We build handling equipment for 200 mm wafer fabs and research lines. Our customers still carry open wafer cassettes between tools by hand, and they ask us for an autonomous mobile robot with an arm to do it.

1. It carries two full cassettes per trip, and picks them up and sets them down by itself. A full one weighs 2.5 kg.
2. The cassette is 276 mm high and 232 mm across its top flange. The flange's underside is 262 mm above the base, with 14 mm free below it. One side is open and the 25 wafers lie loose. None may creep out.
3. Load ports stand 900 mm above the floor. The cassette's centre sits up to 350 mm beyond the robot's side.
4. The arm carries 5 kg, gripper included, on an ISO 9409-1-50-4-M6 tool face.
5. At most 1,000 x 750 mm on the floor with everything that sticks out, and 250 kg loaded.
6. At least 1 m/s, over floor joints of 3 mm.
7. Eight hours on a charge. It docks alone and is ready again in two hours.
8. People work beside it. It must notice them all round, have a stop button on each long side, and hold its load when power fails.
9. Cleanroom use: no shed particles or grease, no static charge on cassettes.
10. We must be able to repair the arm from our own stock, so no complete bought-in arm. Battery and joints are changed on site with hand tools.
11. 120 a year. This is a premium product: reliability comes before price.
12. We have machining, sheet metal, welding, coating, electronics and assembly. Outside suppliers offer castings, forgings, mouldings, extrusions, printed plastics, rubber, circuit boards and drive components.

**Design reasoning**

**What the cassette and the port ask for**

A full cassette weighs 1.2 + 25 × 0.053 = 2.53 kg. That leaves just under 2.5 kg for the gripper. On a 900 mm port the flange's underside is 1,162 mm above the floor, so the arm must work from above.

The wafers are loose, so the cassettes ride tilted back 10° with their mouths to the robot's sides. Braking then pushes the wafers against the cassette's side walls, and the tilt keeps them off the open mouth.

A four-axis column arm would be simpler, but it cannot lift a tilted cassette and set it down level. Nests that tilt by motor would add two drives. I choose six axes and fixed nests.

**Arm in the middle, a nest at each end**

A pedestal at one end would free deck space, but the far nest would then be hard to reach. In the middle, one arm serves both nests and both sides. The pedestal is a 6061 tube, 156 outside and 120 inside. Its 18 mm wall takes M10 screws below and M8 above. It puts the shoulder axis 1,188 mm above the floor.

The links are 425 and 318 mm. With the gripper on the flange, wrist 1 is 234 mm above the hooks, at 1,396 mm. The arm then spans √(743² − 208²) = 713 mm, and 725 mm with its 134 mm side offset. The camera guards stand 318 mm from the middle, so 407 mm remains beyond them, or 391 mm with the cassette lifted 50 mm. This is to the axis of wrist 2. The cassette's centre hangs 33 mm from it, outwards if the mouth faces away from the robot.

**Six wheels that stay on the floor**

Six wheels on a rigid frame would unload a drive wheel at a floor joint. Springs would let the body lean as the arm swings: 1° at 1.4 m height is 24 mm at the gripper. I use three free rockers. Each side rocker joins a 160 mm drive wheel to a front castor, and a cross rocker joins the rear castors. Rubber buffers stop the swing at 2.3°. A 3 mm joint over the 340 mm from wheel to castor needs 0.5°.

The price is stability. The body rests on a triangle whose slanted sides pass about 123 mm from the pedestal's axis with the castors swivelled the worst way. The restoring moment is 225 × 9.81 × 0.123 = 271 N m, against about 100 N m from the stretched arm. The rest is for braking, so the controller holds the first three joints to 60°/s and 150°/s².

Each wheel gives 23 N m, or 287 N at the tyre. Both front castors meeting a 3 mm joint together need about 0.426 × 788 = 336 N. The motors have 575 N. The tyres need a friction of about 0.44.

**Torque at each joint**

I estimate 8.1 kg for wrists, gripper and cassette at 0.74 m, 3 kg for the forearm at 0.6 m and 7.7 kg for the upper arm at 0.25 m. That is 9.7 kg m, or 95 N m at the shoulder, and about 16 N m more for acceleration.

| Joints | Motor x 100 | Gear set rated | Needed |
|---|---|---|---|
| Base, shoulder | 240 N m | 137 N m | 111 N m |
| Elbow | 140 N m | 67 N m | about 30 N m, static |
| Wrists | 25 N m | 24 N m, used to 17 N m | about 2 N m, static, cassette tilted 10° |

The base's crossed roller bearing, 75 mm in mean diameter, sees about 2 × 95 / 0.075 = 2.5 kN from tipping. It is rated at 24.3 kN.

**Joints we can repair**

A housed gear unit brings its own case, and the shoulder housing has only 10 mm a side around the 110 mm gear. I buy bare strain wave sets, frameless motors, brakes and encoders, and turn the gear cases from 7075 and the motor cases from 6061. The gear's output side enters the housing from the front, the circular spline and the motor from the rear. The output hub's shoulder is at most 2.5 mm thick and bears the clamping screws, so it is of quenched and tempered 42CrMo4.

There are six T-shaped housings in three sizes. With 120 to 360 of each a year they are sand-cast in A356 and milled at the seats. Die-casting tools would be spread over too few. The arm tubes are sawn from drawn 6061 and joined to turned collars by bonding and dowels.

**Holding the cassette by its flange**

A fork under the base would need free room in every port. Two jaws hook under the top flange instead. The hooks are 8 mm high in the 14 mm gap and reach about 7 mm under the rim. Opened 20 mm, they clear it by 11.5 mm a side.

A gripper that pointed straight out would carry the cassette about 230 mm from the wrist 2 axis. I fold it back under the wrist, which brings this to about 33 mm. The cost is that wrist 3 can't turn a full circle: the gripper would meet the wrist housings, and only software can prevent it. The model still lets the joint turn 360° each way; its limits have to be worked out before release.

One screw with opposite threads drives both jaws. Its nuts are closed and run dry, and lids and hoods enclose the drive. A spring-applied brake on its motor holds the jaws when power fails. A finger behind the cassette catches it if it swings.

**Frame and covers**

Laser-cut S235 plates plug together by tabs before welding, so they set their own positions. Box-section posts carry the deck. Eight pads are faced in one set-up after welding, so the 12 mm aluminium deck lies flat. The main covers are 1.5 mm steel, rolled, folded or flat, and powder coated. Their holes are 9 mm for M6 screws, so the seams can be set even. At this volume, caps and cups are sintered from nylon without tools.

**Seeing people**

A safety scanner at each end looks out of a slot 168 to 206 mm above the floor. Each sees 253°, which leaves a triangle 212 mm deep at the middle of each side. A range sensor there covers it, except for pockets up to about 80 mm deep against the body. So a safety edge along each side joins the end bumpers, and touching a leg in a pocket stops the wheels. How fast the robot may turn, if it is to stop within the edge's give, has to be found by trial. The scanners see legs, not a hand at port height. The arm must therefore stop once legs come within a hand's reach of its path; that field has to be worked out from its stopping time.

**Power and cables**

A 48 V, 45 Ah pack holds 2,160 Wh. At an estimated mean of 250 W it lasts 8.6 hours. The dock charges at 30 A. The 24 V logic stays on when the contactors drop.

One bundle climbs the pedestal and runs through the joints' hollow shafts from drive board to drive board. Only two short leads at the gripper run outside. At each drive board the bundles are tied down ahead of their plugs.

**Assembly and service**

The frame is welded, machined and coated. Then come running gear, electrics, deck, nests, arm and covers. Joints are built on the bench. The battery slides out sideways after both panels on that side and one strap are off. A joint comes off by its radial neck screws, but its bundle must first be unpinned and drawn out. This is the slowest repair.

**Check against the brief**

1. Two cassettes, handled alone: met by layout; the full cycle is to be tested.
2. Cassette fit: met. Wafer creep: to be tested.
3. Port reach: met with the cassette's mouth facing away from the robot, 424 mm against 350. With the mouth towards the robot it is √(743² − 258² + 134²) − 318.5 − 33 = 358 mm, also met, but with only 8 mm left for docking error, so the docking accuracy is to be tested. This is why the side cameras stand in cups 36 mm deep: with 26 mm their guards would stand out 10 mm further, and the reach would be 348 mm, 2 mm short. A longer arm would load the shoulder more.
4. 5 kg: to be weighed. The 2.5 kg cassette and a gripper of about 2.3 kg, jaw brake included, leave just under 0.2 kg. The tool face is to the standard.
5. Size: met, about 950 x 637 mm. The body with its bumpers is 884 mm long, and the folded arm's gripper, as drawn, stands about 67 mm out past the rear bumper. Mass: 225 kg estimated against 250, to be added up piece by piece and weighed.
6. Speed: met, 860°/s at the wheel is 1.2 m/s. Floor joints: grip to be tested on customers' floors.
7. Eight hours: 8.6 calculated with almost no reserve, to be tested. They take 8 × 250 = 2,000 of the 2,160 Wh, so a pack that has lost over 7% by ageing misses them. A larger pack or a lower draw has to be settled before release. Charging: 1.5 hours at full current; the slower end of the charge is to be tested.
8. Stop buttons: met, one on each long side. Holding: met for the arm, as the shoulder brake holds 240 N m against 95. The jaw screw, with 2 mm lead on 8 mm, locks itself only while its dry friction stays above about 0.09, so its motor has a brake of 0.2 N m. Without any friction, both jaws at their peak of 160 N would turn the screw with 2 × 160 × 0.002 / 2π = 0.10 N m. The brake is to be tested with the power cut. Detection of people all round: missed in the gaps named above; the rest is to be tested.
9. Particles and static: to be tested. Sealed bearings shut in the joints' grease, cabinet air leaves through a filter, and guides and hooks of a static-dissipative acetal and conductive tyres lead charge away. The parts list still says only acetal; the grade must be added.
10. Own repair: met. Change on site: possible with hand tools; times to be tested.
11. Price: not costed. Reliability: not shown; the lives of gear sets, cable bundles and dry jaw nuts have to be worked out.
12. Shop and suppliers: met, every process used is on the list.

**Next steps**

The stop field and the turning speed are not in the model that follows; all five steps hold up its release.

1. Test the jaw brake with the power cut.
2. Lay out the arm's stop field, also for ports that hide legs.
3. Match the turning speed to the side edges.
4. Work out the limits of wrist 3.
5. Settle on a larger pack or a lower draw.

design.py (build123d, millimetres) builds the pieces and their assembly, and ends with product, the parts list, where each made piece names the folder of its shop programs. Its other words: bodies: what moves as one, the first standing still; joins: how the copies of a body hold; joints: a tree, each at 0 in the pose drawn; stops: copies that meet at the end of a range; couples: gears, screws, belts and cables; rolls: how it runs on the floor; cables: drawn only; order: each copy with the way it comes from, and how far; show: about six seconds of the product at work; along: threaded on before the wire is fixed; slings: cloth or cord fast to two bodies; yearly: how many are made in a year; spec: the ratings, loads, sizes and flows of such a product; drives: what moves each axis; tools: tool points with their payload; tolerances: datums, sizes and fits that matter, by piece. Part 1 of 6:

FILE: design.py
"""Cleanroom mobile manipulator: a differential-drive platform, a six-axis arm and two nests for wafer cassettes."""

import math
from collections import Counter, defaultdict
from types import SimpleNamespace as Sizes

from build123d import *


X, Y, Z = Vector(1, 0, 0), Vector(0, 1, 0), Vector(0, 0, 1)
UP, DOWN = (Align.CENTER, Align.CENTER, Align.MIN), (Align.CENTER, Align.CENTER, Align.MAX)
SIDES = (1, -1)
ENDS = (Rot(0, 0, 0), Rot(0, 0, 180))  # what stands at the front stands half a turn round at the rear

# ---- Threads and fits
PITCH = {2.5: 0.45, 3: 0.5, 4: 0.7, 5: 0.8, 6: 1, 8: 1.25, 10: 1.5}
CLEAR = {2.5: 2.9, 3: 3.4, 4: 4.5, 5: 5.5, 6: 6.6, 8: 9, 10: 11}
KEY = {2.5: 2, 3: 2.5, 4: 3, 5: 4, 6: 5, 8: 6, 10: 8}
CAP_HEAD = {2.5: 4.5, 3: 5.5, 4: 7, 5: 8.5, 6: 10, 8: 13, 10: 16}
LOCK_NUTS = {3: (5.5, 2.4, 4), 4: (7, 3.2, 5), 5: (8, 4.7, 6.2)}  # ISO 10511: across flats, hexagon, whole height
CLINCH = {4: (5.4, 7.9), 5: (6.4, 8.7)}  # hole, body
RIVET_NUT = Sizes(m=6, hole=9, head=13, head_t=1.5, long=14, thread=6.5)
SUNK_HEAD = 2.24  # times the thread, ISO 10642
SLIP, SPIGOT_PLAY, BOND, PRESS, BEARING_FIT = 0.04, 0.08, 0.06, 0.02, 0.012  # on the diameter
ZONE = Sizes(near=0.02, far=0.025, brake=0.05)  # position of a seat near its datums, of a turned one far from them, and of the brake's pilot
STRETCH = 0.02  # of rubber on or in its seat
EDGE = Sizes(milled=0.5, brushed=0.3, least=60, grille=12)  # the break on cut edges, and the length round the smallest opening or grille hole that gets one

# ---- Body
WIDTH, LENGTH, CORNER, SKIN = 580, 860, 40, 1.5
INNER_X, INNER_Y = WIDTH / 2 - SKIN, LENGTH / 2 - SKIN
PLAN = (2 * INNER_X - 2, 2 * INNER_Y - 2, CORNER - SKIN - 1)  # of the plates inside the covers
SKIRT_Z, SLOT_Z, BAND_Z, CABINET_Z, DECK_Z = 44, 168, 206, 296, 658
SEAM = 1
SLOT_END, LOWER_SEAM, UPPER_SEAM, SEAM_SCREW = 158, 133, 206, 17
LOWER_SCREW_Z, UPPER_SCREW_Z = (96, 274), (330, 621)
COVER_HOLE, COVER_WASHER = 9, Sizes(d=18, t=1.6)  # the covers float on their screws until the seams are even
DECK_T = 12
DECK_TOP = DECK_Z + DECK_T
BUMPER = Sizes(z=40, high=26, proud=12, screw_z=57, screw_x=150, screw_y=280, lead_x=35, link_x=130, groove=(3, 1.5))
SIDE_EDGE = Sizes(screw_y=80, lead_y=-95, lane=(270, 80))  # of the bumpers' section; lane: x and z of the lead to the bumper
HATCH = Sizes(x=165, z=113, w=156, h=65, t=1, screw=70, opening=(116, 50), eye=6)
NOTCH_W, NOTCH_Z = 74, 147
TAB = Sizes(half=100, z=30)  # of the lower side panel, beside the wheel
DOOR = Sizes(w=454, h=310, z=478, gap=2.5, fold=20, bend=1.5, pivot_x=215, pivot_y=-418, latch=(-189, 472), swing=90, washer=1.6)
DOOR_RAIL = Sizes(t=3, w=490, high=22, deep=32, stop_x=-200, setting=2.5)
DOOR_CHECK = Sizes(x=65, door_y=-419, rail_y=-403, leg=100, w=3, t=1, eye=7)
LEDGE = Sizes(x=150, long=170, w=12, t=6)
LATCH = Sizes(w=28, h=102, proud=8, barrel=19, cam_z=-25, screws=(5, 35), reach=50, play=0.5, tongue=3)
SPEAKER_RINGS = ((9, 6), (18, 12), (28, 12))  # radius, holes
VENT = Sizes(slots=9, pitch=14, long=120, wide=6)
EAR_T, STUD_M = 3, 3  # panel units hang on flush studs


def panel_sizes(at, way, w, h, deep, r=4, proud=0.5, rows=(0,), ear=9):
    return Sizes(at=at, way=way, w=w, h=h, deep=deep, r=r, proud=proud, ear=ear, studs=[(s * (w / 2 + ear), v) for s in SIDES for v in rows])


DISPLAY = panel_sizes((0, -INNER_Y, 260), -Y, 190, 37, 20, r=2)
SPEAKER = panel_sizes((152, -INNER_Y, 251), -Y, 66, 66, 26, rows=(-29, 29), ear=-4)
STOP_CUP = panel_sizes((INNER_X, -315, 604), X, 102, 75, 32, r=6, rows=(-25, 25))
LIGHT = panel_sizes((-INNER_X, -317, 558), -X, 72, 182, 14, r=10)
CAMERA_CUP = panel_sizes((INNER_X, 0, 593), X, 87, 91, 36, r=8, rows=(-35, 35))
RANGER = panel_sizes((INNER_X, 0, 250), X, 46, 50, 22, r=2)
FAN = panel_sizes((0, -INNER_Y, 420), -Y, 150, 150, 62, rows=(-55, 55))  # in the rear shell
CHARGER = panel_sizes((0, -INNER_Y, 98), -Y, 120, 36, 7, proud=4)  # in the rear cover
CUP_WALL, STOP_HOLE = 3, 22.3  # IEC 60947-5-1 panel hole
PANEL = Sizes(z=604, thread=22, pitch=1.5, neck=12, body=20, deep=32, bezel=28, nut=(27, 3))  # what the operator works, in the rear shell
PANEL_UNITS = {"Reset button": (-150, 2), "Mode switch": (-90, 8), "Brake release button": (-30, 2), "Service socket": (30, 6), "Charge inlet": (90, 6), "Antenna": (150, 11)}  # place, and how far it stands out
SIDE_CAMERA = Sizes(side=50, base=28, head=42, high=63, lift=9, screw=18)
GUARD = Sizes(w=60, t=3, out=63, leg=22, screw=20, corner=8)

# ---- Frame
BASE_Z, BASE_T, MID_T, WEB_T = 42, 8, 5, 6
FLOOR_Z, MID_TOP = BASE_Z + BASE_T, BAND_Z + MID_T
CORE_X, CORE_Y, ARCH, ARCH_Z = 168, 137, 60, 130
RIB = Sizes(x=110, tall_to=262, end=420, low=24)
COVER_LUG = Sizes(w=50, edge=14)
TENON = Sizes(w=24, play=0.2, short=1, bulkhead=(-140, 140), web=(-95, 95), rib=(200, 390))  # the plates plug together before they are welded
POST = Sizes(w=30, d=60, wall=3)
BEAM, SILL, STRINGER = Sizes(w=60, h=40, wall=4), Sizes(w=60, h=30, wall=2), Sizes(w=40, h=40, wall=4, x=110)
POST_X = INNER_X - RIVET_NUT.head_t - POST.w / 2
BEAM_LENGTH, STRINGER_LENGTH = 2 * POST_X - POST.w, 2 * UPPER_SEAM - BEAM.w
DECK_PAD = Sizes(w=30, t=10, stock=2, on_beam=235, on_stringer=65, relief=11)  # faced and tapped in the welded frame
FRAME_TOP = DECK_Z - DECK_PAD.t
CABLE_GAP = Sizes(w=200, y=CORE_Y - WEB_T - 2, d=22, trim=1.5)
SLOT_FLOOR_SCREW = (140, 189)

# ---- Running gear
WHEEL = Sizes(d=160, w=50, x=240, rim=136, web=10, pcd=45, pilot=30)
DRIVE = Sizes(pilot=76, flange=102, flange_t=8, pcd=90, gear=36, motor=60, long=156, face=32)
CASTOR = Sizes(x=190, y=340, high=100, d=75, w=25, trail=30, plate=(77, 67, 2.5), holes=(61.5, 51.5), race=50, well=150)
ROCKER = Sizes(t=12, half=27, pivot_y=-158, rear_y=284, z=120, head=53, swing=2.3)
PAD, PAD_T = 100, 10
BOSS = Sizes(d=30, long=40, hole=30.3)
LUG = Sizes(w=42, t=10, gap=BOSS.long + 2.5)
PIVOT = Sizes(d=16, head=20, bush=18, bush_l=12, bush_press=0.06, flange=24, groove=15.2, clip=1.1)  # groove to DIN 471
BUFFER = Sizes(d=30, h=40, stud=10, arm=60)
SCANNER = Sizes(y=-374, z=122, w=102, d=100, head=80, screws=(70, 70))
STAND = Sizes(t=3, w=112, foot=26, long=86, screw_y=28)

# ---- Supply and controls
BATTERY = Sizes(w=330, d=200, h=200, handle=(110, 32, 10), handle_x=100, socket=(-95, -80), socket_size=(80, 30, 16))
MAIN_FUSE = Sizes(size=(22, 22, 30), along=-28, m=8, stud=10)  # on the plus pole of the battery's plug
TRAY = Sizes(t=2, play=1, wall=25, near=-275, far=206, strap=120, foot=33, lip=30, screw=(186, 40), m=5, pad=(100, 50, 6), squeezed=4)
BATTERY_AT, STRAP_X = Pos(-TRAY.squeezed / 2, 0, MID_TOP + TRAY.t), (BATTERY.w + TRAY.squeezed) / 2
BOARD_PLATE = Sizes(t=2, z=430, h=300, screw=130)
CONTROLS = {  # width, height, depth; places on the front (0) or rear (1) plate
    "Computer": Sizes(size=(180, 120, 65), fins=11, at=[(0, -135, 75)]),
    "Safety controller": Sizes(size=(135, 110, 90), fins=0, at=[(0, 50, 75)]),
    "Isolator": Sizes(size=(56, 60, 65), fins=0, at=[(0, -135, -70)]),
    "Contactor": Sizes(size=(50, 60, 60), fins=0, at=[(0, -45, -70), (0, 45, -70)]),
    "Fuse block": Sizes(size=(90, 100, 45), fins=0, at=[(0, 190, -70)]),
    "Converter": Sizes(size=(90, 100, 45), fins=6, at=[(0, 190, 75)]),
    "Branch fuses": Sizes(size=(24, 80, 40), fins=0, at=[(0, 108, -70)]),
    "Arm controller": Sizes(size=(300, 140, 100), fins=14, at=[(1, 0, 65)]),
    "Wheel servo drive": Sizes(size=(120, 80, 35), fins=8, at=[(1, -122, -85), (1, 122, -85)]),
    "Braking resistor": Sizes(size=(50, 80, 20), fins=4, at=[(1, 0, -85)]),
    "Charging relay": Sizes(size=(36, 80, 45), fins=0, at=[(1, -226, -75)]),
    "Radio": Sizes(size=(50, 100, 35), fins=0, at=[(1, 215, 65)]),
}
CLIP = Sizes(w=48, h=26, long=20, wall=1.5, low_x=210, high_x=170)
ARM_GROMMET, NEST_GROMMET = Sizes(d=60, cable=5), Sizes(d=16, cable=3)

# ---- Pedestal and nests
PEDESTAL = Sizes(d=156, bore=120, h=364, pcd=138, screws=6, ports=((109, 40), (252, 24)), holders=(182, 318))
HOLDER = Sizes(d=48, bore=30, h=34, out=130, foot=(34, 58), screw=23, edge=5, waist=(6, 1.2))
NEST_PLATE = Sizes(at=(-51, -221), w=358, d=282, t=12, screws=(320, 120))
NEST = Sizes(y=-220, w=250, t=8, tilt=10, back=-218, front=80, high=102, foot=15, bars=(-156, 45), foot_y=100, bar=(30, 10), washer=0.7)
NEST_Z = DECK_TOP + NEST_PLATE.t + NEST.foot
NEST_INSIDE = NEST.w - 2 * NEST.t
TRAY_AT = Pos(-75, 0, 73) * Rot(0, -NEST.tilt, 0)  # the face that the cassette stands on
NEST_TRAY = Sizes(back=-142, front=148, screws=(-110, 110), window=(120, 120), window_x=15)
NEST_BACK = Sizes(x=-153, low=-42, shoulder=80, top=152, neck=140, screws=(-28, 12), sensors=(92, 124), sensor_y=58)
GUIDE = Sizes(w=24, h=22, t=30, lead=6, screw=8, play=0.5, y=60, side_x=40)
EARTH = Sizes(x=-80, palm=8, t=1.6, barrel=4.2, reach=14)  # the lead across a nest's rubber feet
CASSETTE = Sizes(front=88, side=-48, back=-126, wall=106, rim=116, base=85, heel=-112, toe=80, foot=24, h=276, plate=14, wall_t=8, bar=40)  # bar: the H-bar under it, as in SEMI E1
WAFER = Sizes(d=200, t=0.725, n=25, pitch=8.25, first=52, x=-10)  # diameter and thickness to SEMI M1

GAP, SOCKET = 0.5, 12
BOARD = Sizes(hole=22, t=1.6, plug_x=21, tab=16, margin=2.6)
BUS_PLUG = Sizes(wide=8.3, high=9.7, pitch=2, wall=2, rows=(-0.25, 1.75), hole=0.75, signals=6, wire=1.1)  # JST PUD, top entry, with its plug in
MOTOR_PLUG = Sizes(size=(12, 5.2, 18), pitch=3.5, hole=1.8)  # Amass MR30, with its plug in; it hangs under the board
EDGE_PLUG = Sizes(inset=5, brake=(4.25, 5.75, 7.3), encoder=(2.9, 8, 6.3), encoder_angle=180, lead=0.8, aside=10)  # JST GH and SH, top entry, with their plugs in
SMALL_BOARD = Sizes(name="Drive board", bus="Bus plug", power=3, d=68, flat=29, brake_angle=135, motor_r=31.7)  # power: the bus plug's poles for each side of the 48 V
LARGE_BOARD = Sizes(name="Large drive board", bus="Large bus plug", power=5, d=90, flat=43, brake_angle=126, motor_r=46)
# Strain wave component sets, to the makers' common sizes. cup: from the output face to the circular spline
GEAR_32 = Sizes(size=32, rated=137, od=110, w=14, pcd=100, m=5, pitch_d=81.28, cup=23.8, boss=52, bore=26, boss_pcd=40, boss_n=8, grams=(445, 178, 267))
GEAR_25 = Sizes(size=25, rated=67, od=85, w=10, pcd=75, m=4, pitch_d=63.5, cup=21.8, boss=40, bore=20, boss_pcd=30, boss_n=8, grams=(210, 84, 126))
GEAR_17 = Sizes(size=17, rated=24, od=60, w=6.5, pcd=54, m=3, pitch_d=43.18, cup=21.4, boss=27.2, bore=11, boss_pcd=19, boss_n=6, grams=(75, 30, 45))
LARGE = Sizes(
    name="Large", kin="Large", gear=GEAR_25, roller=(40, 65, 10), lands=(47, 58), crown=76, crown_z=6, crown_lip=2, pilot=70, flange=104, split=11, ring_at=15, ring=11, pcd=95, n=12, m=4, screw=20,
    hub_t=2, boss_screw=16, out_pcd=32, out_m=5, out_screw=16, cup_room=65, cover=101, cover_t=3, cover_floor=2, spline_screw=20, case_pcd=95, case_m=3, case_t=3,
    stator=85, stack=13, winding=5.5, gap=63, rotor=51, rim=2.2, case=89, bearing=(25, 37, 7), shoulder=28, clip=(23.9, 1.2), shaft_bore=19, brake=72, brake_l=11, brake_pcd=64,
    tube=(17, 15), tube_seat=17, tube_bearing=(17, 23, 4), spigot=100, radial_m=5, radial_n=8, radial_l=8.3, cable=5, cable_r=47.5, lead=1.8, lead_r=48, lead_step=8,
    board=LARGE_BOARD, rated=67, peak=150)
HEAVY = Sizes(**vars(LARGE) | dict(  # it shares rotor bearings, encoder and board with the large joint
    name="Heavy", gear=GEAR_32, roller=(60, 90, 13), lands=(68, 82), crown=98, crown_z=2.5, crown_lip=2.5, pilot=94, flange=122, split=15, ring_at=18, ring=8, pcd=116, n=20, m=3,
    hub_t=2.5, boss_screw=20, out_pcd=51, out_m=6, out_screw=20, cup_room=83, cover=115, cover_t=5.5, cover_floor=2.5, spline_screw=25, case_pcd=100,
    stack=23, brake=84, brake_pcd=76, spigot=110, radial_n=12, radial_l=12.2, rated=137, peak=200))
SMALL = Sizes(
    name="Small", kin="Small", gear=GEAR_17, roller=(30, 55, 10), lands=(37, 47), crown=60, crown_z=2.5, crown_lip=1.5, pilot=57, flange=74, split=11, ring_at=13.5, ring=8, pcd=66.5, n=8, m=3, screw=16,
    hub_t=1.5, boss_screw=12, out_pcd=23, out_m=4, out_screw=16, cup_room=48, cover=70, cover_t=3.5, cover_floor=1.7, spline_screw=16, case_pcd=65, case_m=2.5, case_t=2.5,
    stator=50, stack=8, winding=4, gap=35, rotor=30, rim=1.6, case=57, bearing=(17, 26, 5), shoulder=19, clip=(16.2, 1), shaft_bore=11.5, brake=57, brake_l=10, brake_pcd=51,
    tube=(10, 8), tube_seat=11, tube_bearing=(10, 15, 4), spigot=68, radial_m=4, radial_n=6, radial_l=7.2, cable=4, cable_r=31.5, lead=1.2, lead_r=32, lead_step=14,
    board=SMALL_BOARD, rated=17, peak=28)
CARTRIDGES = (HEAVY, LARGE, SMALL)
STANDOFF = Sizes(pcd=51, start=90, low=6, high=7, stud=6, m=2.5)
WAVE, LIP, BOSS_WALL, NESTED = 0.8, 1, 2.5, 2  # working height of the wave washer; lip and wall of a rotor bearing's seat; how far the rear one stands in under the winding
NIP, SHIM, CUP_RING = 0.15, 0.2, 3  # the gap that leaves the screws' whole force on a roller bearing's ring; the friction shim under the flexspline, and the ring on it
HUB = Sizes(pilot=2, relief=1)  # of the output hub: its pilots, and the room at the cup's closed end
COVER = Sizes(sleeve=3.5, pilot=1.2, room=1, screw=8)  # the gear cover: how far it reaches over the gear case and into the motor case, and its room for the wave generator
ENCODER = Sizes(motor=(34.5, 41), output=33, face=3.5, gap=1, hub=3, hub_l=4, head=57, head_t=1.5, foot=3, notch=7, pilot=45, pilot_l=1)  # inductive; the gap may stray by 0.5
BRAKE_SCREW, RING_PLAY = 16, 0.1  # the housing's screw ring only guides the gear case: all that must run true is centred within the cartridge
SMALL_DOWEL = Sizes(d=2, long=6, slot=2.6, brake_angle=60, head_angle=150)  # in a radial slot, it clocks the brake on the motor case, and the read head on the brake
SHAFT_KEY = Sizes(w=2, long=6, sunk=1.2)  # DIN 6885 A
LINER = Sizes(wall=0.5, flare=2, proud=2)
ANCHOR = Sizes(z=11, t=3, w=7, floor=2, post=2.5, head=1.2, tie_z=6, tie=(2.5, 1))  # heights over the drive board; the tie's width and thickness
for j in CARTRIDGES:
    j.roller_z = j.crown_z - j.crown_lip
    j.roller_at = j.roller[2] - j.roller_z
    j.hub_z = j.roller_z + HUB.pilot
    j.hub_at = j.roller_at + j.hub_t + HUB.relief
    j.cup_at = j.hub_at + SHIM
    j.spline_at = j.cup_at + j.gear.cup
    j.cover_at = j.spline_at + j.gear.w
    j.front_at = j.cover_at + COVER.room + LIP
    j.case_at = j.cover_at + j.cover_t
    j.stack_at = j.case_at + COVER.pilot + 0.8 + j.winding
    j.wall_at = j.stack_at + j.stack + j.winding + 1
    j.rear_at = j.wall_at - NESTED
    j.brake_at = j.rear_at + j.bearing[2] + WAVE
    j.brake_back = j.brake_at + j.brake_l
    j.shaft_end = j.brake_back + 0.5
    j.board_at = j.brake_back + ENCODER.foot + STANDOFF.low
    j.boss = j.bearing[1] + 2 * BOSS_WALL
    j.gear.wall = 0.012 * j.gear.pitch_d
    j.gear.boss_t = 7 * j.gear.wall
MOTOR_LEAD = Sizes(angle=205, plug_angle=270, bush=4)  # between the two angles the leads have the slack to plug the board in before it is set down
ARM_DOWEL = Sizes(d=4, long=8, proud=3, slot=8.5, from_end=8)  # clocks each spigot in its socket, and each tube on its collars
RATIO, GASKET, GASKET_FREE, CAP_WALL = 100, 2, 3, 2.5
REGISTER = Sizes(deep=6, step=0.5, flat=5.5, corner=10, seat=6, sunk=1.5)  # the housing's milled rear bore, with a flat and a sunk seat for each of the cap's screws
CAP = Sizes(lip=3, lip_t=1.2, lip_from=18, play=0.3, inset=3, m=2.5, screw=25, grip=19, notch=5.2, notch_wall=1.2)
# axis: nose to the neck's axis; reach: axis to the neck's end; seam and drop: the slanted rear face
SHOULDER = Sizes(name="Shoulder", joint=HEAVY, d=130, wall=4, axis=69, neck=126, reach=80, socket=110, seat=120, band=128, m=5, n=12, screw=16, seam=115, drop=20, top=146, edge=9, blend=5)
ELBOW = Sizes(name="Elbow", joint=LARGE, d=114, wall=3.5, axis=56, neck=104, reach=70, socket=90, seat=100, band=104, m=5, n=8, screw=12, seam=97, drop=13, top=117, edge=5, blend=3)
WRIST = Sizes(name="Wrist", joint=SMALL, d=82, wall=3.5, axis=49, neck=80, reach=58.5, socket=68, seat=78, band=82, m=4, n=6, screw=10, seam=80, drop=12, top=104, edge=7, blend=5)
BEND_IN = Sizes(name="Bend", neck=114, socket=100, seat=110, band=114, m=5, n=8, screw=12)
BEND = Sizes(crook=3, boss=8.5, walls=(8.5, 6, 4, 4, 4, 6, 8.5))  # the wall is thick behind both sockets and along the crook
BEND.drop, BEND.out = SOCKET + BEND.crook + ELBOW.neck / 2, SOCKET + BEND.crook + BEND_IN.neck / 2
FOOT = Sizes(d=149, h=84, rim=18, waist=128, pcd=132, pocket=15, dowel=8, dowel_depth=10, socket_turn=15, earth_z=10)
TOOL = Sizes(d=80, long=47.5, face=63, step=6, recess=31.5, pcd=50, pin=6, floor=16, socket_z=-22, socket_pitch=1)  # ISO 9409-1-50-4-M6; socket M8 x 1 to IEC 61076-2-104
TOOL_SUPPLY = Sizes(x=17.5, size=(25.4, 25.4, 10.2))
UPPER_ARM, FOREARM = 425, 318
UPPER_TUBE, FORE_TUBE, LAP, LAP_PLAY = Sizes(d=96, wall=3, dowel_angle=180), Sizes(d=76, wall=2.5, dowel_angle=0), 22, 0.4
COLLARS = {
    "Shoulder collar": Sizes(neck=SHOULDER, tube=UPPER_TUBE, d=122, flare=18),
    "Elbow collar": Sizes(neck=ELBOW, tube=UPPER_TUBE, d=102, flare=8),
    "Forearm collar": Sizes(neck=ELBOW, tube=FORE_TUBE, d=102, flare=18),
    "Wrist collar": Sizes(neck=WRIST, tube=FORE_TUBE, d=81, flare=6),
}
UPPER_TUBE.long = UPPER_ARM - SHOULDER.reach - ELBOW.reach - COLLARS["Shoulder collar"].flare - COLLARS["Elbow collar"].flare
FORE_TUBE.long = FOREARM - BEND.out - WRIST.reach - COLLARS["Forearm collar"].flare - COLLARS["Wrist collar"].flare
CLAMP = Sizes(w=24, wall=4.5, ear=14, ear_t=7, rib=6, slit=2.5, play=0.1)
UPPER_CLAMP, FORE_CLAMP = Sizes(tube=UPPER_TUBE.d, out=100, at=(142, 322), roll=0), Sizes(tube=FORE_TUBE.d, out=80, at=(205,), roll=72)
# What the arm controller allows on this platform, in degrees a second and a second squared; the wrists may take twice as much. Every stop, too, runs on this ramp, in 0.4 s.
# With all six joints at their limits and a full cassette at any reach, under 80% of the moment that lifts a wheel is used; the platform drives only with the arm folded.
ARM_LIMITS = Sizes(speed=60, ramp=150)
POSE = Sizes(base=22, shoulder=8, forearm=-22, wrist=4, hand=-4)  # degrees

# ---- Gripper: x runs back under the wrist from the tool face, z up
HANGER = Sizes(w=64, t=12, boss=3, low=-128, slot=10, screws=(22, (-84, -106)))
CROSS_BEAM = Sizes(t=8, left=125, right=-180, top=-74, low=-122)
RAIL = Sizes(y=66, t=8, end=180, z=-89, h=30, screw=8)
JAW = Sizes(y=116.5, t=8, start=20, hook_end=145, low=-134, hook=(9, 8), lead=(3, 2), screws=(35, 82.5, 130), travel=20)
JAW_PAD = Sizes(x=121, z=-118, size=(42, 2, 12))
RODS = {1: (42, 166), -1: (60, 148)}
ROD = Sizes(d=8, bush=10, bush_press=0.08, long=JAW.y + RAIL.y + RAIL.t / 2 + JAW.travel)
SPINDLE = Sizes(x=104, d=8, lead=2, half=114, nut=14, nut_l=46, nut_end=8, motor=28, motor_l=100, holes=23)  # motor_l: with the brake
LID = Sizes(t=1, screws=(24, 78, 134), notch=(2, 7), grommet=Sizes(d=8, cable=3))  # two sheets close the frame over and under the jaws' drive
HOOD = Sizes(w=139, h=15, deep=31, wall=1.5, air=1, ears=(106, 24), ear=6, ear_t=2)  # one outside each rail
FINGER = Sizes(y=-22, d=9, long=88, tip=32, rod=76, sleeve=46, floor=4)
WRIST_CAMERA = Sizes(size=(46, 34, 48), y=-163, lens=32, lens_l=28, screw=10)


# ================================================================ Features that many pieces share

def frame(at, z=Z, x=None):
    """A place whose z points out of a face."""
    return Plane(at, x_dir=x, z_dir=z).location


def facing(way, at):
    """A place on an upright face, with its y up."""
    return frame(at, way, Z.cross(way))


def circle_of(pcd, n, z, start=0, way=1):
    return [Rot(0, 0, start + 360 / n * k) * frame((pcd / 2, 0, z), Z * way, X) for k in range(n)]


def round_about(d, n, z):
    return [Rot(0, 0, 360 / n * (k + 0.5)) * frame((d / 2, 0, z), X, Z) for k in range(n)]


def grid_of(dx, dy, z, way=1):
    return [frame((a * dx / 2, b * dy / 2, z), Z * way, X) for a in SIDES for b in SIDES]


def moved(at, places):
    return [at * p for p in places]


def sunk_by(places, depth):
    return [p * Pos(0, 0, -depth) for p in places]


def drill(places, d, depth):
    with Locations(*places):
        Cylinder(d / 2, depth, align=DOWN, mode=Mode.SUBTRACT)


def tap(places, m, depth):
    """A blind thread, with the tapping drill two pitches deeper."""
    drill(places, m, depth)
    drill(places, m - PITCH[m], depth + 2 * PITCH[m])


def tap_for(places, m, engaged):
    """A blind thread that leaves room for the tap's lead under the screw's tip."""
    tap(places, m, round(engaged + 1.5 * PITCH[m] + 0.1, 1))


def countersink(places, m, depth):
    sink, over = (SUNK_HEAD - 1) * m / 2, 1
    with Locations(*sunk_by(places, sink)):
        Cone(m / 2, m / 2 + sink + over, sink + over, align=UP, mode=Mode.SUBTRACT)
    drill(places, CLEAR[m], depth)


def outline(*points):
    """A polygon; a third number rounds that corner."""
    flat = [p[:2] for p in points]
    if sum(a[0] * b[1] - a[1] * b[0] for a, b in zip(flat, flat[1:] + flat[:1])) < 0:
        flat.reverse()
    with BuildSketch() as sketch:
        Polygon(*flat, align=None)
        for x, y, r in (p for p in points if len(p) == 3):
            fillet(sketch.vertices().sort_by_distance((x, y, 0))[0], r)
    return sketch.sketch


def section(*points):
    """The half section (radius, z) of a turned piece; a third number chamfers that corner."""
    corners = []
    for before, p, after in zip(points[-1:] + points[:-1], points, points[1:] + points[:1]):
        here = Vector(p[:2])
        cut = [here + (Vector(q[:2]) - here).normalized() * p[2] for q in (before, after)] if len(p) == 3 else [here]
        corners += [(c.X, c.Y) for c in cut]
    return Plane.XZ * outline(*corners)


def sleeve(inside, outside, z0, z1):
    return section((inside / 2, z0), (outside / 2, z0), (outside / 2, z1), (inside / 2, z1))


def strip(points, t, r):
    """The section of bent sheet: the metal lies left of the points, with the inside radius r."""
    at = [Vector(p) for p in points]
    left = [Z.cross(b - a).normalized() for a, b in zip(at, at[1:])]
    near, far = [], []
    for p, a, b in zip(at, left[:1] + left, left + left[-1:]):
        q, turn = p + (a + b) * (t / (1 + a.dot(b))), round(a.cross(b).Z, 6)
        near.append((p.X, p.Y, r + t * (turn > 0)) if turn else (p.X, p.Y))
        far.append((q.X, q.Y, r + t * (turn < 0)) if turn else (q.X, q.Y))
    return outline(*near, *far[::-1])


def rectangle(w, h, r=0):
    with BuildSketch() as sketch:
        RectangleRounded(w, h, r) if r else Rectangle(w, h)
    return sketch.sketch


def slot(long, w):
    with BuildSketch() as sketch:
        SlotOverall(long, w)
    return sketch.sketch


def block(x0, x1, y0, y1, z0, z1, mode=Mode.ADD):
    with Locations(((x0 + x1) / 2, (y0 + y1) / 2, (z0 + z1) / 2)):
        Box(abs(x1 - x0), abs(y1 - y0), abs(z1 - z0), mode=mode)


def disc(d, z0, z1, at=(0, 0), mode=Mode.ADD):
    with Locations((*at, min(z0, z1))):
        Cylinder(d / 2, abs(z1 - z0), align=UP, mode=mode)


def cut_rims(blank, t, least=EDGE.least):
    """Of sheet or plate t thick: where its two sides end, at the outline and at the openings."""
    sides = [f for f in blank.faces() if 2 * f.area > t * sum(e.length for e in f.edges())]
    ends = [e for e, n in Counter(e for f in sides for e in f.edges()).items() if n == 1]
    return [rim for rim in Wire.combine(ends) if rim.length > least]


def break_edges(piece, t, wide, least=EDGE.least):
    """A width of 0 leaves the blank as it is cut."""
    if wide:
        chamfer([e for rim in cut_rims(piece.part, t, least) for e in rim.edges()], wide)


# ================================================================ Standard parts

def key_socket(across, z, depth):
    with BuildSketch(Plane.XY.offset(z)) as hexagon:
        RegularPolygon(across / 2, 6, major_radius=False)
    extrude(hexagon.sketch, -depth, mode=Mode.SUBTRACT)


def make_screw(standard, m, long):
    """ISO 4762 cap, ISO 7380 button or ISO 10642 countersunk head."""
    r, tip = m / 2, [(m / 2, -long, 0.1 * m), (0, -long)]
    with BuildPart() as screw:
        if standard == "ISO4762":
            revolve(section((0, m), (CAP_HEAD[m] / 2, m, 0.08 * m), (CAP_HEAD[m] / 2, 0), (r, 0), *tip), Axis.Z)
            key_socket(KEY[m], m, 0.55 * m)
        elif standard == "ISO7380":
            head = (1.75 if m > 5 else 1.9) * r
            revolve(Plane.XZ * outline((0, 0.55 * m), (0.8 * r, 0.55 * m), (head, 0.33 * m, 0.35 * m), (head, 0), (r, 0), (r, -long), (0, -long)), Axis.Z)
            key_socket(0.6 * m, 0.55 * m, 0.35 * m)
        else:
            revolve(section((0, 0), (SUNK_HEAD * r, 0), (r, (1 - SUNK_HEAD) * r), *tip), Axis.Z)
            key_socket(0.6 * m, 0, 0.4 * m)
    return screw.part


def make_lock_nut(m):
    across, hexagon, high = LOCK_NUTS[m]
    with BuildPart() as nut:
        with BuildSketch():
            RegularPolygon(across / 2, 6, major_radius=False)
        extrude(amount=hexagon)
        disc(0.9 * across, 0, high)
        disc(m, 0, high, mode=Mode.SUBTRACT)
    return nut.part


def make_rivet_nut():  # before it is set: the fold behind the wall is left out
    n = RIVET_NUT
    with BuildPart() as nut:
        revolve(section((3.6, n.head_t), (n.head / 2, n.head_t), (n.head / 2, 0), (n.hole / 2, 0), (n.hole / 2, -n.long, 0.4), (n.m / 2, -n.long), (n.m / 2, n.thread - n.long), (3.6, n.thread - n.long)), Axis.Z)
    return nut.part


def make_grub(m, long):
    """Set screws and threaded studs, from z = 0 down."""
    with BuildPart() as grub:
        revolve(section((0, 0), (m / 2, 0), (m / 2, -long, 0.12 * m), (0, -long)), Axis.Z)
        if long <= 2 * m:
            key_socket(m / 2, 0, 0.75 * m)
    return grub.part


def make_grommet(size, long):
    """It lines a hole, and its skin grips the cable; the slit by which it goes round the cable is left out."""
    r, lip, bore = size.d * (1 + STRETCH) / 2, size.d / 2 + 3, size.cable / 2 + 0.1
    with BuildPart() as grommet:
        revolve(section((bore, 2), (lip, 2), (lip, 0), (r, 0), (r, -long, 1), (r - 3, -long), (r - 3, -2), (bore, -2)), Axis.Z)
    return grommet.part


def make_ring(inside, outside, high):
    """Washers, plain bushes and spacers."""
    with BuildPart() as ring:
        revolve(sleeve(inside, outside, 0, high), Axis.Z)
    return ring.part


def make_pin(d, long):
    with BuildPart() as pin:
        revolve(section((0, 0), (d / 2, 0, 0.1 * d), (d / 2, long, 0.1 * d), (0, long)), Axis.Z)
    return pin.part


def make_stud():
    with BuildPart() as stud:
        Cylinder(STUD_M / 2, 10, align=UP)
    return stud.part


def make_clinch_nut(m):
    shank, body = (d / 2 for d in CLINCH[m])
    with BuildPart() as nut:
        revolve(section((m / 2, -0.9), (shank, -0.9), (shank, 0), (body, 0), (body, 2), (m / 2, 2)), Axis.Z)
    return nut.part


def make_panel_nut():
    across, high = PANEL.nut
    with BuildPart() as nut:
        with BuildSketch():
            RegularPolygon(across / 2, 6, major_radius=False)
            Circle(PANEL.thread / 2, mode=Mode.SUBTRACT)
        extrude(amount=high)
    return nut.part


def make_ring_terminal():
    with BuildPart() as lug:
        disc(EARTH.palm, 0, EARTH.t)
        block(0, EARTH.reach / 2 + 1, -EARTH.barrel / 2 + 0.2, EARTH.barrel / 2 - 0.2, 0, EARTH.t)
        with Locations(frame((EARTH.reach, 0, EARTH.barrel / 2 + 0.1), X)):
            Cylinder(EARTH.barrel / 2, EARTH.reach / 2, align=DOWN)
        disc(4.3, 0, EARTH.t, mode=Mode.SUBTRACT)
    return lug.part


def make_inner_ring(bore, outside, width):
    with BuildPart() as ring:
        land, race = (bore + 0.32 * (outside - bore)) / 2, (bore + 0.24 * (outside - bore)) / 2
        revolve(section((bore / 2, 0, 0.15), (land, 0), (land, 0.3 * width), (race, 0.4 * width), (race, 0.6 * width), (land, 0.7 * width), (land, width), (bore / 2, width, 0.15)), Axis.Z)
    return ring.part


def make_outer_ring(bore, outside, width):
    """With the balls and shields."""
    inner, balls, land = (bore + 0.33 * (outside - bore)) / 2, (bore + 0.25 * (outside - bore)) / 2, (outside - 0.32 * (outside - bore)) / 2
    with BuildPart() as ring:
        revolve(section((inner, 0.3), (land, 0.3), (land, 0), (outside / 2, 0, 0.15), (outside / 2, width, 0.15), (land, width), (land, width - 0.3), (inner, width - 0.3),
                        (inner, 0.7 * width), (balls, 0.6 * width), (balls, 0.4 * width), (inner, 0.3 * width)), Axis.Z)
    return ring.part


def make_standoff(long):
    with BuildPart() as standoff:
        with BuildSketch():
            RegularPolygon(2.5, 6, major_radius=False, rotation=30)
        extrude(amount=long)
        disc(STANDOFF.m, 0, -STANDOFF.stud)
        drill([Pos(0, 0, long)], STANDOFF.m, min(long - 1, 7))
    return standoff.part


# ================================================================ Frame

SIDE_PIVOTS = [frame((s * CASTOR.x, ROCKER.pivot_y, ROCKER.z), X, Y) for s in SIDES]
REAR_PIVOT = frame((0, ROCKER.rear_y, ROCKER.z), -Y, X)
BUFFERS = [Pos(*tuple((p * Pos(s * BUFFER.arm, 0, 0)).position)[:2], FLOOR_Z) for p in (*SIDE_PIVOTS, REAR_PIVOT) for s in SIDES]
STAND_SCREWS = moved(Pos(0, SCANNER.y, 0), grid_of(STAND.w + STAND.foot + 4, 2 * STAND.screw_y, 0, -1))
TRAY_SCREWS = [Pos(TRAY.screw[0], s * TRAY.screw[1]) for s in SIDES]
BULKHEADS = [end * facing(-Y, (0, WEB_T / 2 - CORE_Y, FLOOR_Z)) for end in ENDS]
CORE_WEBS = [facing(X, (s * (CORE_X - WEB_T / 2), 0, FLOOR_Z)) for s in SIDES]
RIBS = [end * facing(X, (s * RIB.x, 0, FLOOR_Z)) for end in ENDS[::-1] for s in SIDES]
PIVOT_LUGS = [p * Pos(0, 0, s * (LUG.gap + LUG.t) / 2) for p in (*SIDE_PIVOTS, REAR_PIVOT) for s in SIDES]
SKIRT_LUGS, BAND_LUGS = ([facing(X * a, (a * (INNER_X - WEB_T / 2), b * LOWER_SEAM, z)) for a in SIDES for b in SIDES] for z in (FLOOR_Z, MID_TOP))
BEAMS = [Pos(0, s * UPPER_SEAM, FRAME_TOP) for s in SIDES]
STRINGERS = [frame((s * STRINGER.x, 0, FRAME_TOP), Z, Y) for s in SIDES]
DECK_PADS = [b * Pos(s * along, 0, 0) for beams, along in ((BEAMS, DECK_PAD.on_beam), (STRINGERS, DECK_PAD.on_stringer)) for b in beams for s in SIDES]
DECK_SCREWS = sunk_by(DECK_PADS, -DECK_PAD.t - DECK_T)
COVER_NUTS = [frame((POST.w / 2, s * SEAM_SCREW, z - MID_TOP), X) for s in SIDES for z in UPPER_SCREW_Z]
PLATE_NUTS = {a: [frame((0, a * POST.d / 2, BOARD_PLATE.z + b * BOARD_PLATE.screw - MID_TOP), Y * a) for b in SIDES] for a in SIDES}


def tenons(along, foot, plate, way=-1):
    """Tabs on an edge of the sketch; they end just short of the far side of the plate that they plug into."""
    high = plate - TENON.short
    with Locations(*[(x, foot + way * high / 2) for x in along]):
        Rectangle(TENON.w, high)


def mortises(places, along, t):
    for at in (p * Pos(x, 0) for p in places for x in along):
        with Locations((at.position.X, at.position.Y)):
            Rectangle(TENON.w + TENON.play, t + TENON.play, rotation=90 * round(abs(at.x_axis.direction.Y)), mode=Mode.SUBTRACT)


def make_base_plate(broken=EDGE.milled):
    with BuildPart() as plate:
        with BuildSketch():
            RectangleRounded(*PLAN)
            with GridLocations(2 * CASTOR.x, 2 * CASTOR.y, 2, 2):
                Circle(CASTOR.well / 2, mode=Mode.SUBTRACT)
            bay, tyre = WHEEL.x - WHEEL.w / 2 - 7, WHEEL.d / 2 + 4
            for end in ENDS:  # room for motor and wheel
                add(end * outline((30, -ARCH, 10), (bay, -ARCH, 5), (bay, -tyre, 5), (WIDTH, -tyre), (WIDTH, tyre), (bay, tyre, 5), (bay, ARCH, 5), (30, ARCH, 10)), mode=Mode.SUBTRACT)
            with GridLocations(1, 2 * 195, 1, 2):
                RectangleRounded(170, 84, 15, mode=Mode.SUBTRACT)
            for slots in ((BULKHEADS, TENON.bulkhead, WEB_T), (CORE_WEBS, TENON.web, WEB_T), (RIBS, TENON.rib, WEB_T), (PIVOT_LUGS, [0], LUG.t), (SKIRT_LUGS, [0], WEB_T)):
                mortises(*slots)
        extrude(amount=BASE_T)
        drill(moved(Pos(0, 0, -BASE_Z), BUFFERS), 8, BASE_T)
        drill([end * p for end in ENDS for p in STAND_SCREWS], CLEAR[5], BASE_T)
        break_edges(plate, BASE_T, broken)
    return plate.part


def make_mid_plate(broken=EDGE.milled):
    """The ceiling of the scanner slot, and the floor of the cabinet."""
    with BuildPart() as plate:
        with BuildSketch():
            RectangleRounded(*PLAN)
            RectangleRounded(260, 140, 15, mode=Mode.SUBTRACT)
            with GridLocations(1, 2 * CABLE_GAP.y - CABLE_GAP.d, 1, 2):
                RectangleRounded(CABLE_GAP.w, CABLE_GAP.d, 5, mode=Mode.SUBTRACT)  # cables pass beside the battery
            with GridLocations(2 * 235, 1, 2, 1):
                RectangleRounded(70, 190, 15, mode=Mode.SUBTRACT)
            for slots in ((BULKHEADS, TENON.bulkhead, WEB_T), (CORE_WEBS, TENON.web, WEB_T), (BAND_LUGS, [0], WEB_T)):
                mortises(*slots)
        extrude(amount=MID_T)
        drill([end * Pos(0, 0, MID_T) * p for end in ENDS for p in TRAY_SCREWS], TRAY.m, MID_T)
        break_edges(plate, MID_T, broken)
    return plate.part


def make_edge_trim():
    y, t = CABLE_GAP.y, CABLE_GAP.trim
    with BuildPart() as trim:
        extrude(Plane.YZ * outline((y, 0), (y + 10, 0), (y + 10, t), (y - t, t, 1), (y - t, -MID_T), (y, -MID_T)), CABLE_GAP.w / 2 - 6, both=True)
    return trim.part


def make_bulkhead():
    with BuildPart() as plate:
        with BuildSketch():
            Rectangle(2 * CORE_X, BAND_Z - FLOOR_Z, align=UP[1:])
            tenons(TENON.bulkhead, 0, BASE_T)
            tenons(TENON.bulkhead, BAND_Z - FLOOR_Z, MID_T, 1)
            with Locations((0, 66)):
                RectangleRounded(170, 76, 12, mode=Mode.SUBTRACT)
        extrude(amount=WEB_T / 2, both=True)
        drill([Pos(s * SLOT_FLOOR_SCREW[0], SLOT_FLOOR_SCREW[1] - FLOOR_Z, WEB_T / 2) for s in SIDES], 5, WEB_T)
    return plate.part


def make_core_web():
    half, high, arch = CORE_Y - WEB_T, BAND_Z - FLOOR_Z, ARCH_Z - FLOOR_Z
    with BuildPart() as plate:
        with BuildSketch():
            add(outline((-half, 0), (-ARCH, 0), (-ARCH, arch, 30), (ARCH, arch, 30), (ARCH, 0), (half, 0), (half, high), (-half, high)))
            tenons(TENON.web, 0, BASE_T)
            tenons(TENON.web, high, MID_T, 1)
        extrude(amount=WEB_T / 2, both=True)
    return plate.part


def make_rib():
    high = SLOT_Z - SKIN - FLOOR_Z
    with BuildPart() as plate:
        with BuildSketch():
            add(outline((CORE_Y, 0), (RIB.end, 0), (RIB.end, RIB.low, 8), (RIB.tall_to, RIB.low, 6), (RIB.tall_to, high, 4), (CORE_Y, high)))
            tenons(TENON.rib, 0, BASE_T)
        extrude(amount=WEB_T / 2, both=True)
    return plate.part


def make_pivot_lug():
    high = ROCKER.z - FLOOR_Z
    with BuildPart() as lug:
        with BuildSketch():
            Circle(LUG.w / 2)
            Rectangle(LUG.w, high, align=DOWN[1:])
            tenons([0], -high, BASE_T)
            Circle(PIVOT.d / 2, mode=Mode.SUBTRACT)
        extrude(amount=LUG.t / 2, both=True)
    return lug.part


def make_cover_lug(high, plate):
    """Takes the screws on both sides of a lower seam."""
    half, top = COVER_LUG.w / 2, high + COVER_LUG.edge
    with BuildPart() as lug:
        with BuildSketch():
            add(outline((-half, 0), (half, 0), (half, top, 5), (-half, top, 5)))
            tenons([0], 0, plate)
        extrude(amount=WEB_T / 2, both=True)
        drill([Pos(s * SEAM_SCREW, high, WEB_T / 2) for s in SIDES], 6, WEB_T)
    return lug.part


def tube_section(w, h, wall):
    with BuildSketch() as tube:
        RectangleRounded(w, h, wall + 1)
        RectangleRounded(w - 2 * wall, h - 2 * wall, 1, mode=Mode.SUBTRACT)
    return tube.sketch


def make_post():
    with BuildPart() as post:
        extrude(tube_section(POST.w, POST.d, POST.wall), FRAME_TOP - MID_TOP)
        drill(COVER_NUTS + PLATE_NUTS[1] + PLATE_NUTS[-1], RIVET_NUT.hole, POST.wall)
    return post.part


def make_beam(size, long, pads=None):
    """Box section along x, with its top on z = 0; the tap runs out into a hole under each deck pad."""
    with BuildPart() as beam:
        extrude(Plane.YZ * Pos(0, -size.h / 2) * tube_section(size.w, size.h, size.wall), long / 2, both=True)
        if pads:
            drill([Pos(s * pads, 0) for s in SIDES], DECK_PAD.relief, size.wall)
    return beam.part


def make_deck_pad():
    with BuildPart() as pad:
        Box(DECK_PAD.w, DECK_PAD.w, DECK_PAD.t, align=UP)
        drill([Pos(0, 0, DECK_PAD.t)], 8, DECK_PAD.t)
    return pad.part


# ================================================================ Running gear

AXLE = (-ROCKER.pivot_y, WHEEL.d / 2 - ROCKER.z)  # from the side rocker's pivot
PAD_TOP = CASTOR.high + PAD_T - ROCKER.z
DRIVE_SCREWS = circle_of(DRIVE.pcd, 6, DRIVE.flange_t)
WHEEL_SCREWS = circle_of(WHEEL.pcd, 6, DRIVE.face)
WHEEL_MIDDLE = WHEEL.x - CASTOR.x - ROCKER.t / 2


def make_side_rocker(broken=EDGE.brushed):
    castor, h = -CASTOR.y - ROCKER.pivot_y, ROCKER.half
    with BuildPart() as rocker:
        with BuildSketch():
            add(outline((castor - PAD / 2 + 8, PAD_TOP), (castor + PAD / 2 + 8, PAD_TOP, 6), (castor + PAD / 2 + 25, -h, 6), (95, -h, 10), (AXLE[0] - 30, AXLE[1] - 30),
                        (AXLE[0] + 10, AXLE[1] + 45), (70, h, 60), (-90, h, 60), (castor - PAD / 2 + 8, PAD_TOP + 16, 6)))
            with Locations(AXLE):
                Circle(ROCKER.head)
                Circle(DRIVE.pilot / 2, mode=Mode.SUBTRACT)
            Circle(BOSS.hole / 2, mode=Mode.SUBTRACT)
        extrude(amount=ROCKER.t / 2, both=True)
        drill(moved(Pos(*AXLE), circle_of(DRIVE.pcd, 6, ROCKER.t / 2)), 6, ROCKER.t)
        break_edges(rocker, ROCKER.t, broken)
    return rocker.part


def make_cross_rocker(broken=EDGE.brushed):
    end, h, low = CASTOR.x + PAD / 2, ROCKER.half, PAD_TOP - PAD_T
    half = [(90, -h, 20), (115, low, 20), (end, low), (end, PAD_TOP + 12, 6), (80, h, 60)]
    with BuildPart() as rocker:
        with BuildSketch():
            add(outline(*half, *[(-p[0], *p[1:]) for p in half[::-1]]))
            Circle(BOSS.hole / 2, mode=Mode.SUBTRACT)
        extrude(amount=ROCKER.t / 2, both=True)
        break_edges(rocker, ROCKER.t, broken)
    return rocker.part


def make_castor_pad():
    with BuildPart() as pad:
        extrude(rectangle(PAD, PAD, 5), PAD_T)
        drill(grid_of(*CASTOR.holes, PAD_T), 8, PAD_T)
    return pad.part


def make_pivot_boss():
    """Sets the bushes apart: wheel and castors stand beside the rocker, and twist it."""
    with BuildPart() as boss:
        revolve(sleeve(PIVOT.bush, BOSS.d, -BOSS.long / 2, BOSS.long / 2), Axis.Z)
    return boss.part


PIN_GRIP = LUG.gap + 2 * LUG.t + 0.6


def pivot_pin_section():
    r, end = (PIVOT.d - SLIP) / 2, PIN_GRIP + 5
    return section((0, -4), (PIVOT.head / 2, -4, 0.5), (PIVOT.head / 2, 0), (r, 0), (r, end, 1), (0, end))


def make_pivot_pin():
    with BuildPart() as pin:
        revolve(pivot_pin_section(), Axis.Z)
        revolve(sleeve(PIVOT.groove, PIVOT.d, PIN_GRIP, PIN_GRIP + PIVOT.clip), Axis.Z, mode=Mode.SUBTRACT)
    return pin.part


def make_pivot_bush():
    r, seat = PIVOT.d / 2 + 0.01, (PIVOT.bush + PIVOT.bush_press) / 2
    with BuildPart() as bush:
        revolve(section((r, 1 - PIVOT.bush_l), (seat, 1 - PIVOT.bush_l, 0.3), (seat, 0), (PIVOT.flange / 2, 0), (PIVOT.flange / 2, 1), (r, 1)), Axis.Z)
    return bush.part


def make_circlip():
    with BuildPart() as clip:
        with BuildSketch():
            with Locations((0.5, 0)):
                Circle(9.4)
            with GridLocations(1, 5, 1, 2), Locations((-9.4, 0)):
                Circle(1.9)
                Circle(0.85, mode=Mode.SUBTRACT)
            Circle(PIVOT.groove / 2, mode=Mode.SUBTRACT)
            with Locations((-9, 0)):
                Rectangle(8, 1, mode=Mode.SUBTRACT)
        extrude(amount=1)
    return clip.part


def make_buffer():
    with BuildPart() as buffer:
        revolve(section((0, -BUFFER.stud), (4, -BUFFER.stud), (4, 0), (BUFFER.d / 2, 0), (BUFFER.d / 2, BUFFER.h), (0, BUFFER.h)), Axis.Z)
    return buffer.part


def make_wheel_motor():
    with BuildPart() as motor:
        extrude(Pos(0, 0, -DRIVE.long) * rectangle(DRIVE.motor, DRIVE.motor, 14), DRIVE.long - DRIVE.gear)
        revolve(section((0, -DRIVE.gear), ((DRIVE.pilot - SPIGOT_PLAY) / 2, -DRIVE.gear, 1), ((DRIVE.pilot - SPIGOT_PLAY) / 2, 0), (0, 0)), Axis.Z)
        disc(DRIVE.flange, 0, DRIVE.flange_t)
        disc(72, 0, 20)
        disc(40.1, 0, 20, mode=Mode.SUBTRACT)
        drill(DRIVE_SCREWS, CLEAR[6], DRIVE.flange_t)
    return motor.part


def make_wheel_motor_output():
    with BuildPart() as hub:
        disc(40, 0.1, 20.5)
        disc(60, 20.5, DRIVE.face)
        disc(WHEEL.pilot - SLIP, DRIVE.face, DRIVE.face + 4)
        drill(WHEEL_SCREWS, 6, DRIVE.face - 20.5)
    return hub.part

def make_wheel_centre():
    a, b, web, rim = WHEEL_MIDDLE - WHEEL.w / 2, WHEEL_MIDDLE + WHEEL.w / 2, DRIVE.face + WHEEL.web, WHEEL.rim / 2
    with BuildPart() as centre:
        revolve(section((WHEEL.pilot / 2, DRIVE.face), (rim - 8, DRIVE.face, 3), (rim - 6, a), (rim, a), (rim, b), (rim - 6, b), (rim - 8, web, 3), (WHEEL.pilot / 2, web)), Axis.Z)
        drill(sunk_by(WHEEL_SCREWS, -WHEEL.web), CLEAR[6], WHEEL.web)
    return centre.part


def make_tyre():
    a, b = WHEEL_MIDDLE - WHEEL.w / 2, WHEEL_MIDDLE + WHEEL.w / 2
    with BuildPart() as tyre:
        revolve(Plane.XZ * outline((WHEEL.rim / 2, a), (WHEEL.d / 2, a, 5), (WHEEL.d / 2, b, 5), (WHEEL.rim / 2, b)), Axis.Z)
    return tyre.part


CASTOR_AXLE = frame((-CASTOR.trail, 0, CASTOR.d / 2 - CASTOR.high), Y, X)


def make_castor_plate():
    with BuildPart() as plate:
        extrude(rectangle(*CASTOR.plate[:2], 6), -CASTOR.plate[2])
        disc(CASTOR.race, 0, -7)
        drill(grid_of(*CASTOR.holes, 0), 8.2, CASTOR.plate[2])
    return plate.part


def make_castor_fork():
    x, z = CASTOR_AXLE.position.X, CASTOR_AXLE.position.Z
    with BuildPart() as fork:
        extrude(Plane.XZ * outline((24, -11.5), (-30, -11.5), (x - 11, z - 10, 9), (x + 9, z - 10, 9)), 18.5, both=True)
        block(-60, 30, -16, 16, -14, -CASTOR.high, Mode.SUBTRACT)
        disc(CASTOR.race, -7.05, -14)
        with Locations(CASTOR_AXLE):
            Cylinder(4, 38)
    return fork.part


def make_castor_wheel():
    r, w = CASTOR.d / 2, CASTOR.w / 2
    with BuildPart() as wheel:
        revolve(Plane.XZ * outline((4.05, -15.9), (9, -15.9), (9, -w), (r, -w, 4), (r, w, 4), (9, w), (9, 15.9), (4.05, 15.9)), Axis.Z)
    return wheel.part


# ================================================================ Scanners, battery and controls

def hat(w, high, foot, t):
    """A top hat of outside width w, standing on y = 0; upside down it hangs by its feet."""
    return strip([(w / 2 + foot, t), (w / 2, t), (w / 2, high), (-w / 2, high), (-w / 2, t), (-w / 2 - foot, t)], t, t)


def make_scanner_stand():
    high = SCANNER.z - FLOOR_Z
    with BuildPart() as stand:
        extrude(Plane.XZ * hat(STAND.w, high, STAND.foot, STAND.t), STAND.long / 2, both=True)
        drill(moved(Pos(0, -SCANNER.y), STAND_SCREWS), CLINCH[5][0], STAND.t)
        drill(grid_of(*SCANNER.screws, high), CLEAR[5], STAND.t)
    return stand.part


def make_scanner():
    shoulder, top = SLOT_Z + 3 - SCANNER.z, BAND_Z - 3 - SCANNER.z
    with BuildPart() as scanner:
        extrude(rectangle(SCANNER.w, SCANNER.d, 8), shoulder)
        block(1 - NOTCH_W / 2, NOTCH_W / 2 - 1, 0, -LENGTH / 2 - SCANNER.y, NOTCH_Z + 1 - SCANNER.z, shoulder)  # status display
        revolve(section((0, shoulder), (SCANNER.head / 2 - 8, shoulder), (SCANNER.head / 2, top - 5), (SCANNER.head / 2, top, 2), (0, top)), Axis.Z)
        drill(grid_of(*SCANNER.screws, 0, -1), 5, 9)
    return scanner.part


def make_slot_floor(broken=EDGE.brushed):
    z = SLOT_Z - SKIN
    with BuildPart() as floor:
        extrude(Plane.YZ * strip([(-LENGTH / 2, z), (-CORE_Y, z), (-CORE_Y, BAND_Z - 2)], SKIN, SKIN), WIDTH / 2, both=True)
        extrude(rectangle(*PLAN), BAND_Z, mode=Mode.INTERSECT)
        extrude(Pos(0, SCANNER.y - 20) * rectangle(SCANNER.w + 4, SCANNER.d + 44, 8), BAND_Z, mode=Mode.SUBTRACT)
        drill([frame((s * SLOT_FLOOR_SCREW[0], -CORE_Y, SLOT_FLOOR_SCREW[1]), Y) for s in SIDES], CLEAR[6], SKIN)
        break_edges(floor, SKIN, broken)
    return floor.part


def make_battery_tray():
    """A channel in which the battery slides out at the side."""
    half = BATTERY.d / 2 + TRAY.play + TRAY.t
    with BuildPart() as tray:
        extrude(Plane.YZ.offset(TRAY.near) * strip([(-half, TRAY.wall), (-half, 0), (half, 0), (half, TRAY.wall)], TRAY.t, TRAY.t), TRAY.far - TRAY.near)
        drill([end * Pos(0, 0, TRAY.t) * p for end in ENDS for p in TRAY_SCREWS], CLEAR[TRAY.m], TRAY.t)
    return tray.part


def make_battery_strap():
    """One stays as the end stop; the other comes off with two screws."""
    high = BATTERY.h + TRAY.play
    with BuildPart() as strap:
        extrude(Plane.XZ * strip([(STRAP_X - TRAY.lip, high), (STRAP_X, high), (STRAP_X, 0), (STRAP_X + TRAY.foot, 0)], TRAY.t, TRAY.t), TRAY.strap / 2, both=True)
        drill(moved(Pos(0, 0, TRAY.t), TRAY_SCREWS), CLEAR[TRAY.m], TRAY.t)
    return strap.part


def make_battery_pad():
    with BuildPart() as pad:
        Box(*TRAY.pad, align=DOWN)
    return pad.part


FUSE_SEAT = Pos(BATTERY.socket[0] + MAIN_FUSE.along, BATTERY.socket[1], BATTERY.h + BATTERY.socket_size[2])


def make_main_fuse():
    with BuildPart() as fuse:
        extrude(rectangle(*MAIN_FUSE.size[:2], 3), MAIN_FUSE.size[2])
        disc(MAIN_FUSE.m, 0, -MAIN_FUSE.stud)
    return fuse.part


def make_battery():
    long, high, bar = BATTERY.handle
    with BuildPart() as battery:
        Box(BATTERY.w, BATTERY.d, BATTERY.h, align=UP)
        fillet(battery.edges(), 5)
        with Locations((*BATTERY.socket, BATTERY.h)):
            Box(*BATTERY.socket_size, align=UP)
        drill([FUSE_SEAT], MAIN_FUSE.m, MAIN_FUSE.stud + 2)
        for s in SIDES:  # carrying handles
            bail = strip([(long / 2, 0), (long / 2, high + bar), (-long / 2, high + bar), (-long / 2, 0)], bar, bar / 2)
            extrude(Pos(s * BATTERY.handle_x, 0, BATTERY.h) * (Plane.YZ * bail), bar, both=True)
    return battery.part


def control_ears(unit):
    w, h, _ = unit.size
    return [Pos(s * (w / 2 + 6), v, 2) for s in SIDES for v in ((-h / 3, h / 3) if w > 100 else (0,))]


def make_control(unit):
    """A bought control unit on its mounting flange, with its terminal strips."""
    w, h, deep = unit.size
    with BuildPart() as case:
        extrude(rectangle(w + 24, h, 3), 2)
        extrude(rectangle(w, h, 3), deep)
        if unit.fins:
            with Locations((0, 0, deep)), GridLocations((w - 12) / unit.fins, 1, unit.fins, 1):
                Box(5, h, 12, mode=Mode.SUBTRACT)
        block(4 - w / 2, w / 2 - 4, -h / 2 - 6, h / 2 + 6 * (h > 100), 6, min(deep - (8 if unit.fins else 2), 44))
        drill(control_ears(unit), CLEAR[4], 2)
    return case.part


BOARD_PLATE_SCREWS = grid_of(2 * POST_X, 2 * BOARD_PLATE.screw, BOARD_PLATE.t)
BOARD_PLATES = [end * facing(-Y, (0, -UPPER_SEAM - POST.d / 2 - RIVET_NUT.head_t, BOARD_PLATE.z)) for end in ENDS]


def control_nuts(end):
    return [Pos(x, y) * ear * Pos(0, 0, -2) * Rot(180, 0, 0) for unit in CONTROLS.values() for which, x, y in unit.at if which == end for ear in control_ears(unit)]


def make_control_plate(end):
    with BuildPart() as plate:
        extrude(rectangle(2 * INNER_X - 5, BOARD_PLATE.h, 5), BOARD_PLATE.t)
        drill(BOARD_PLATE_SCREWS, CLEAR[6], BOARD_PLATE.t)
        drill(control_nuts(end), CLINCH[4][0], BOARD_PLATE.t)
    return plate.part
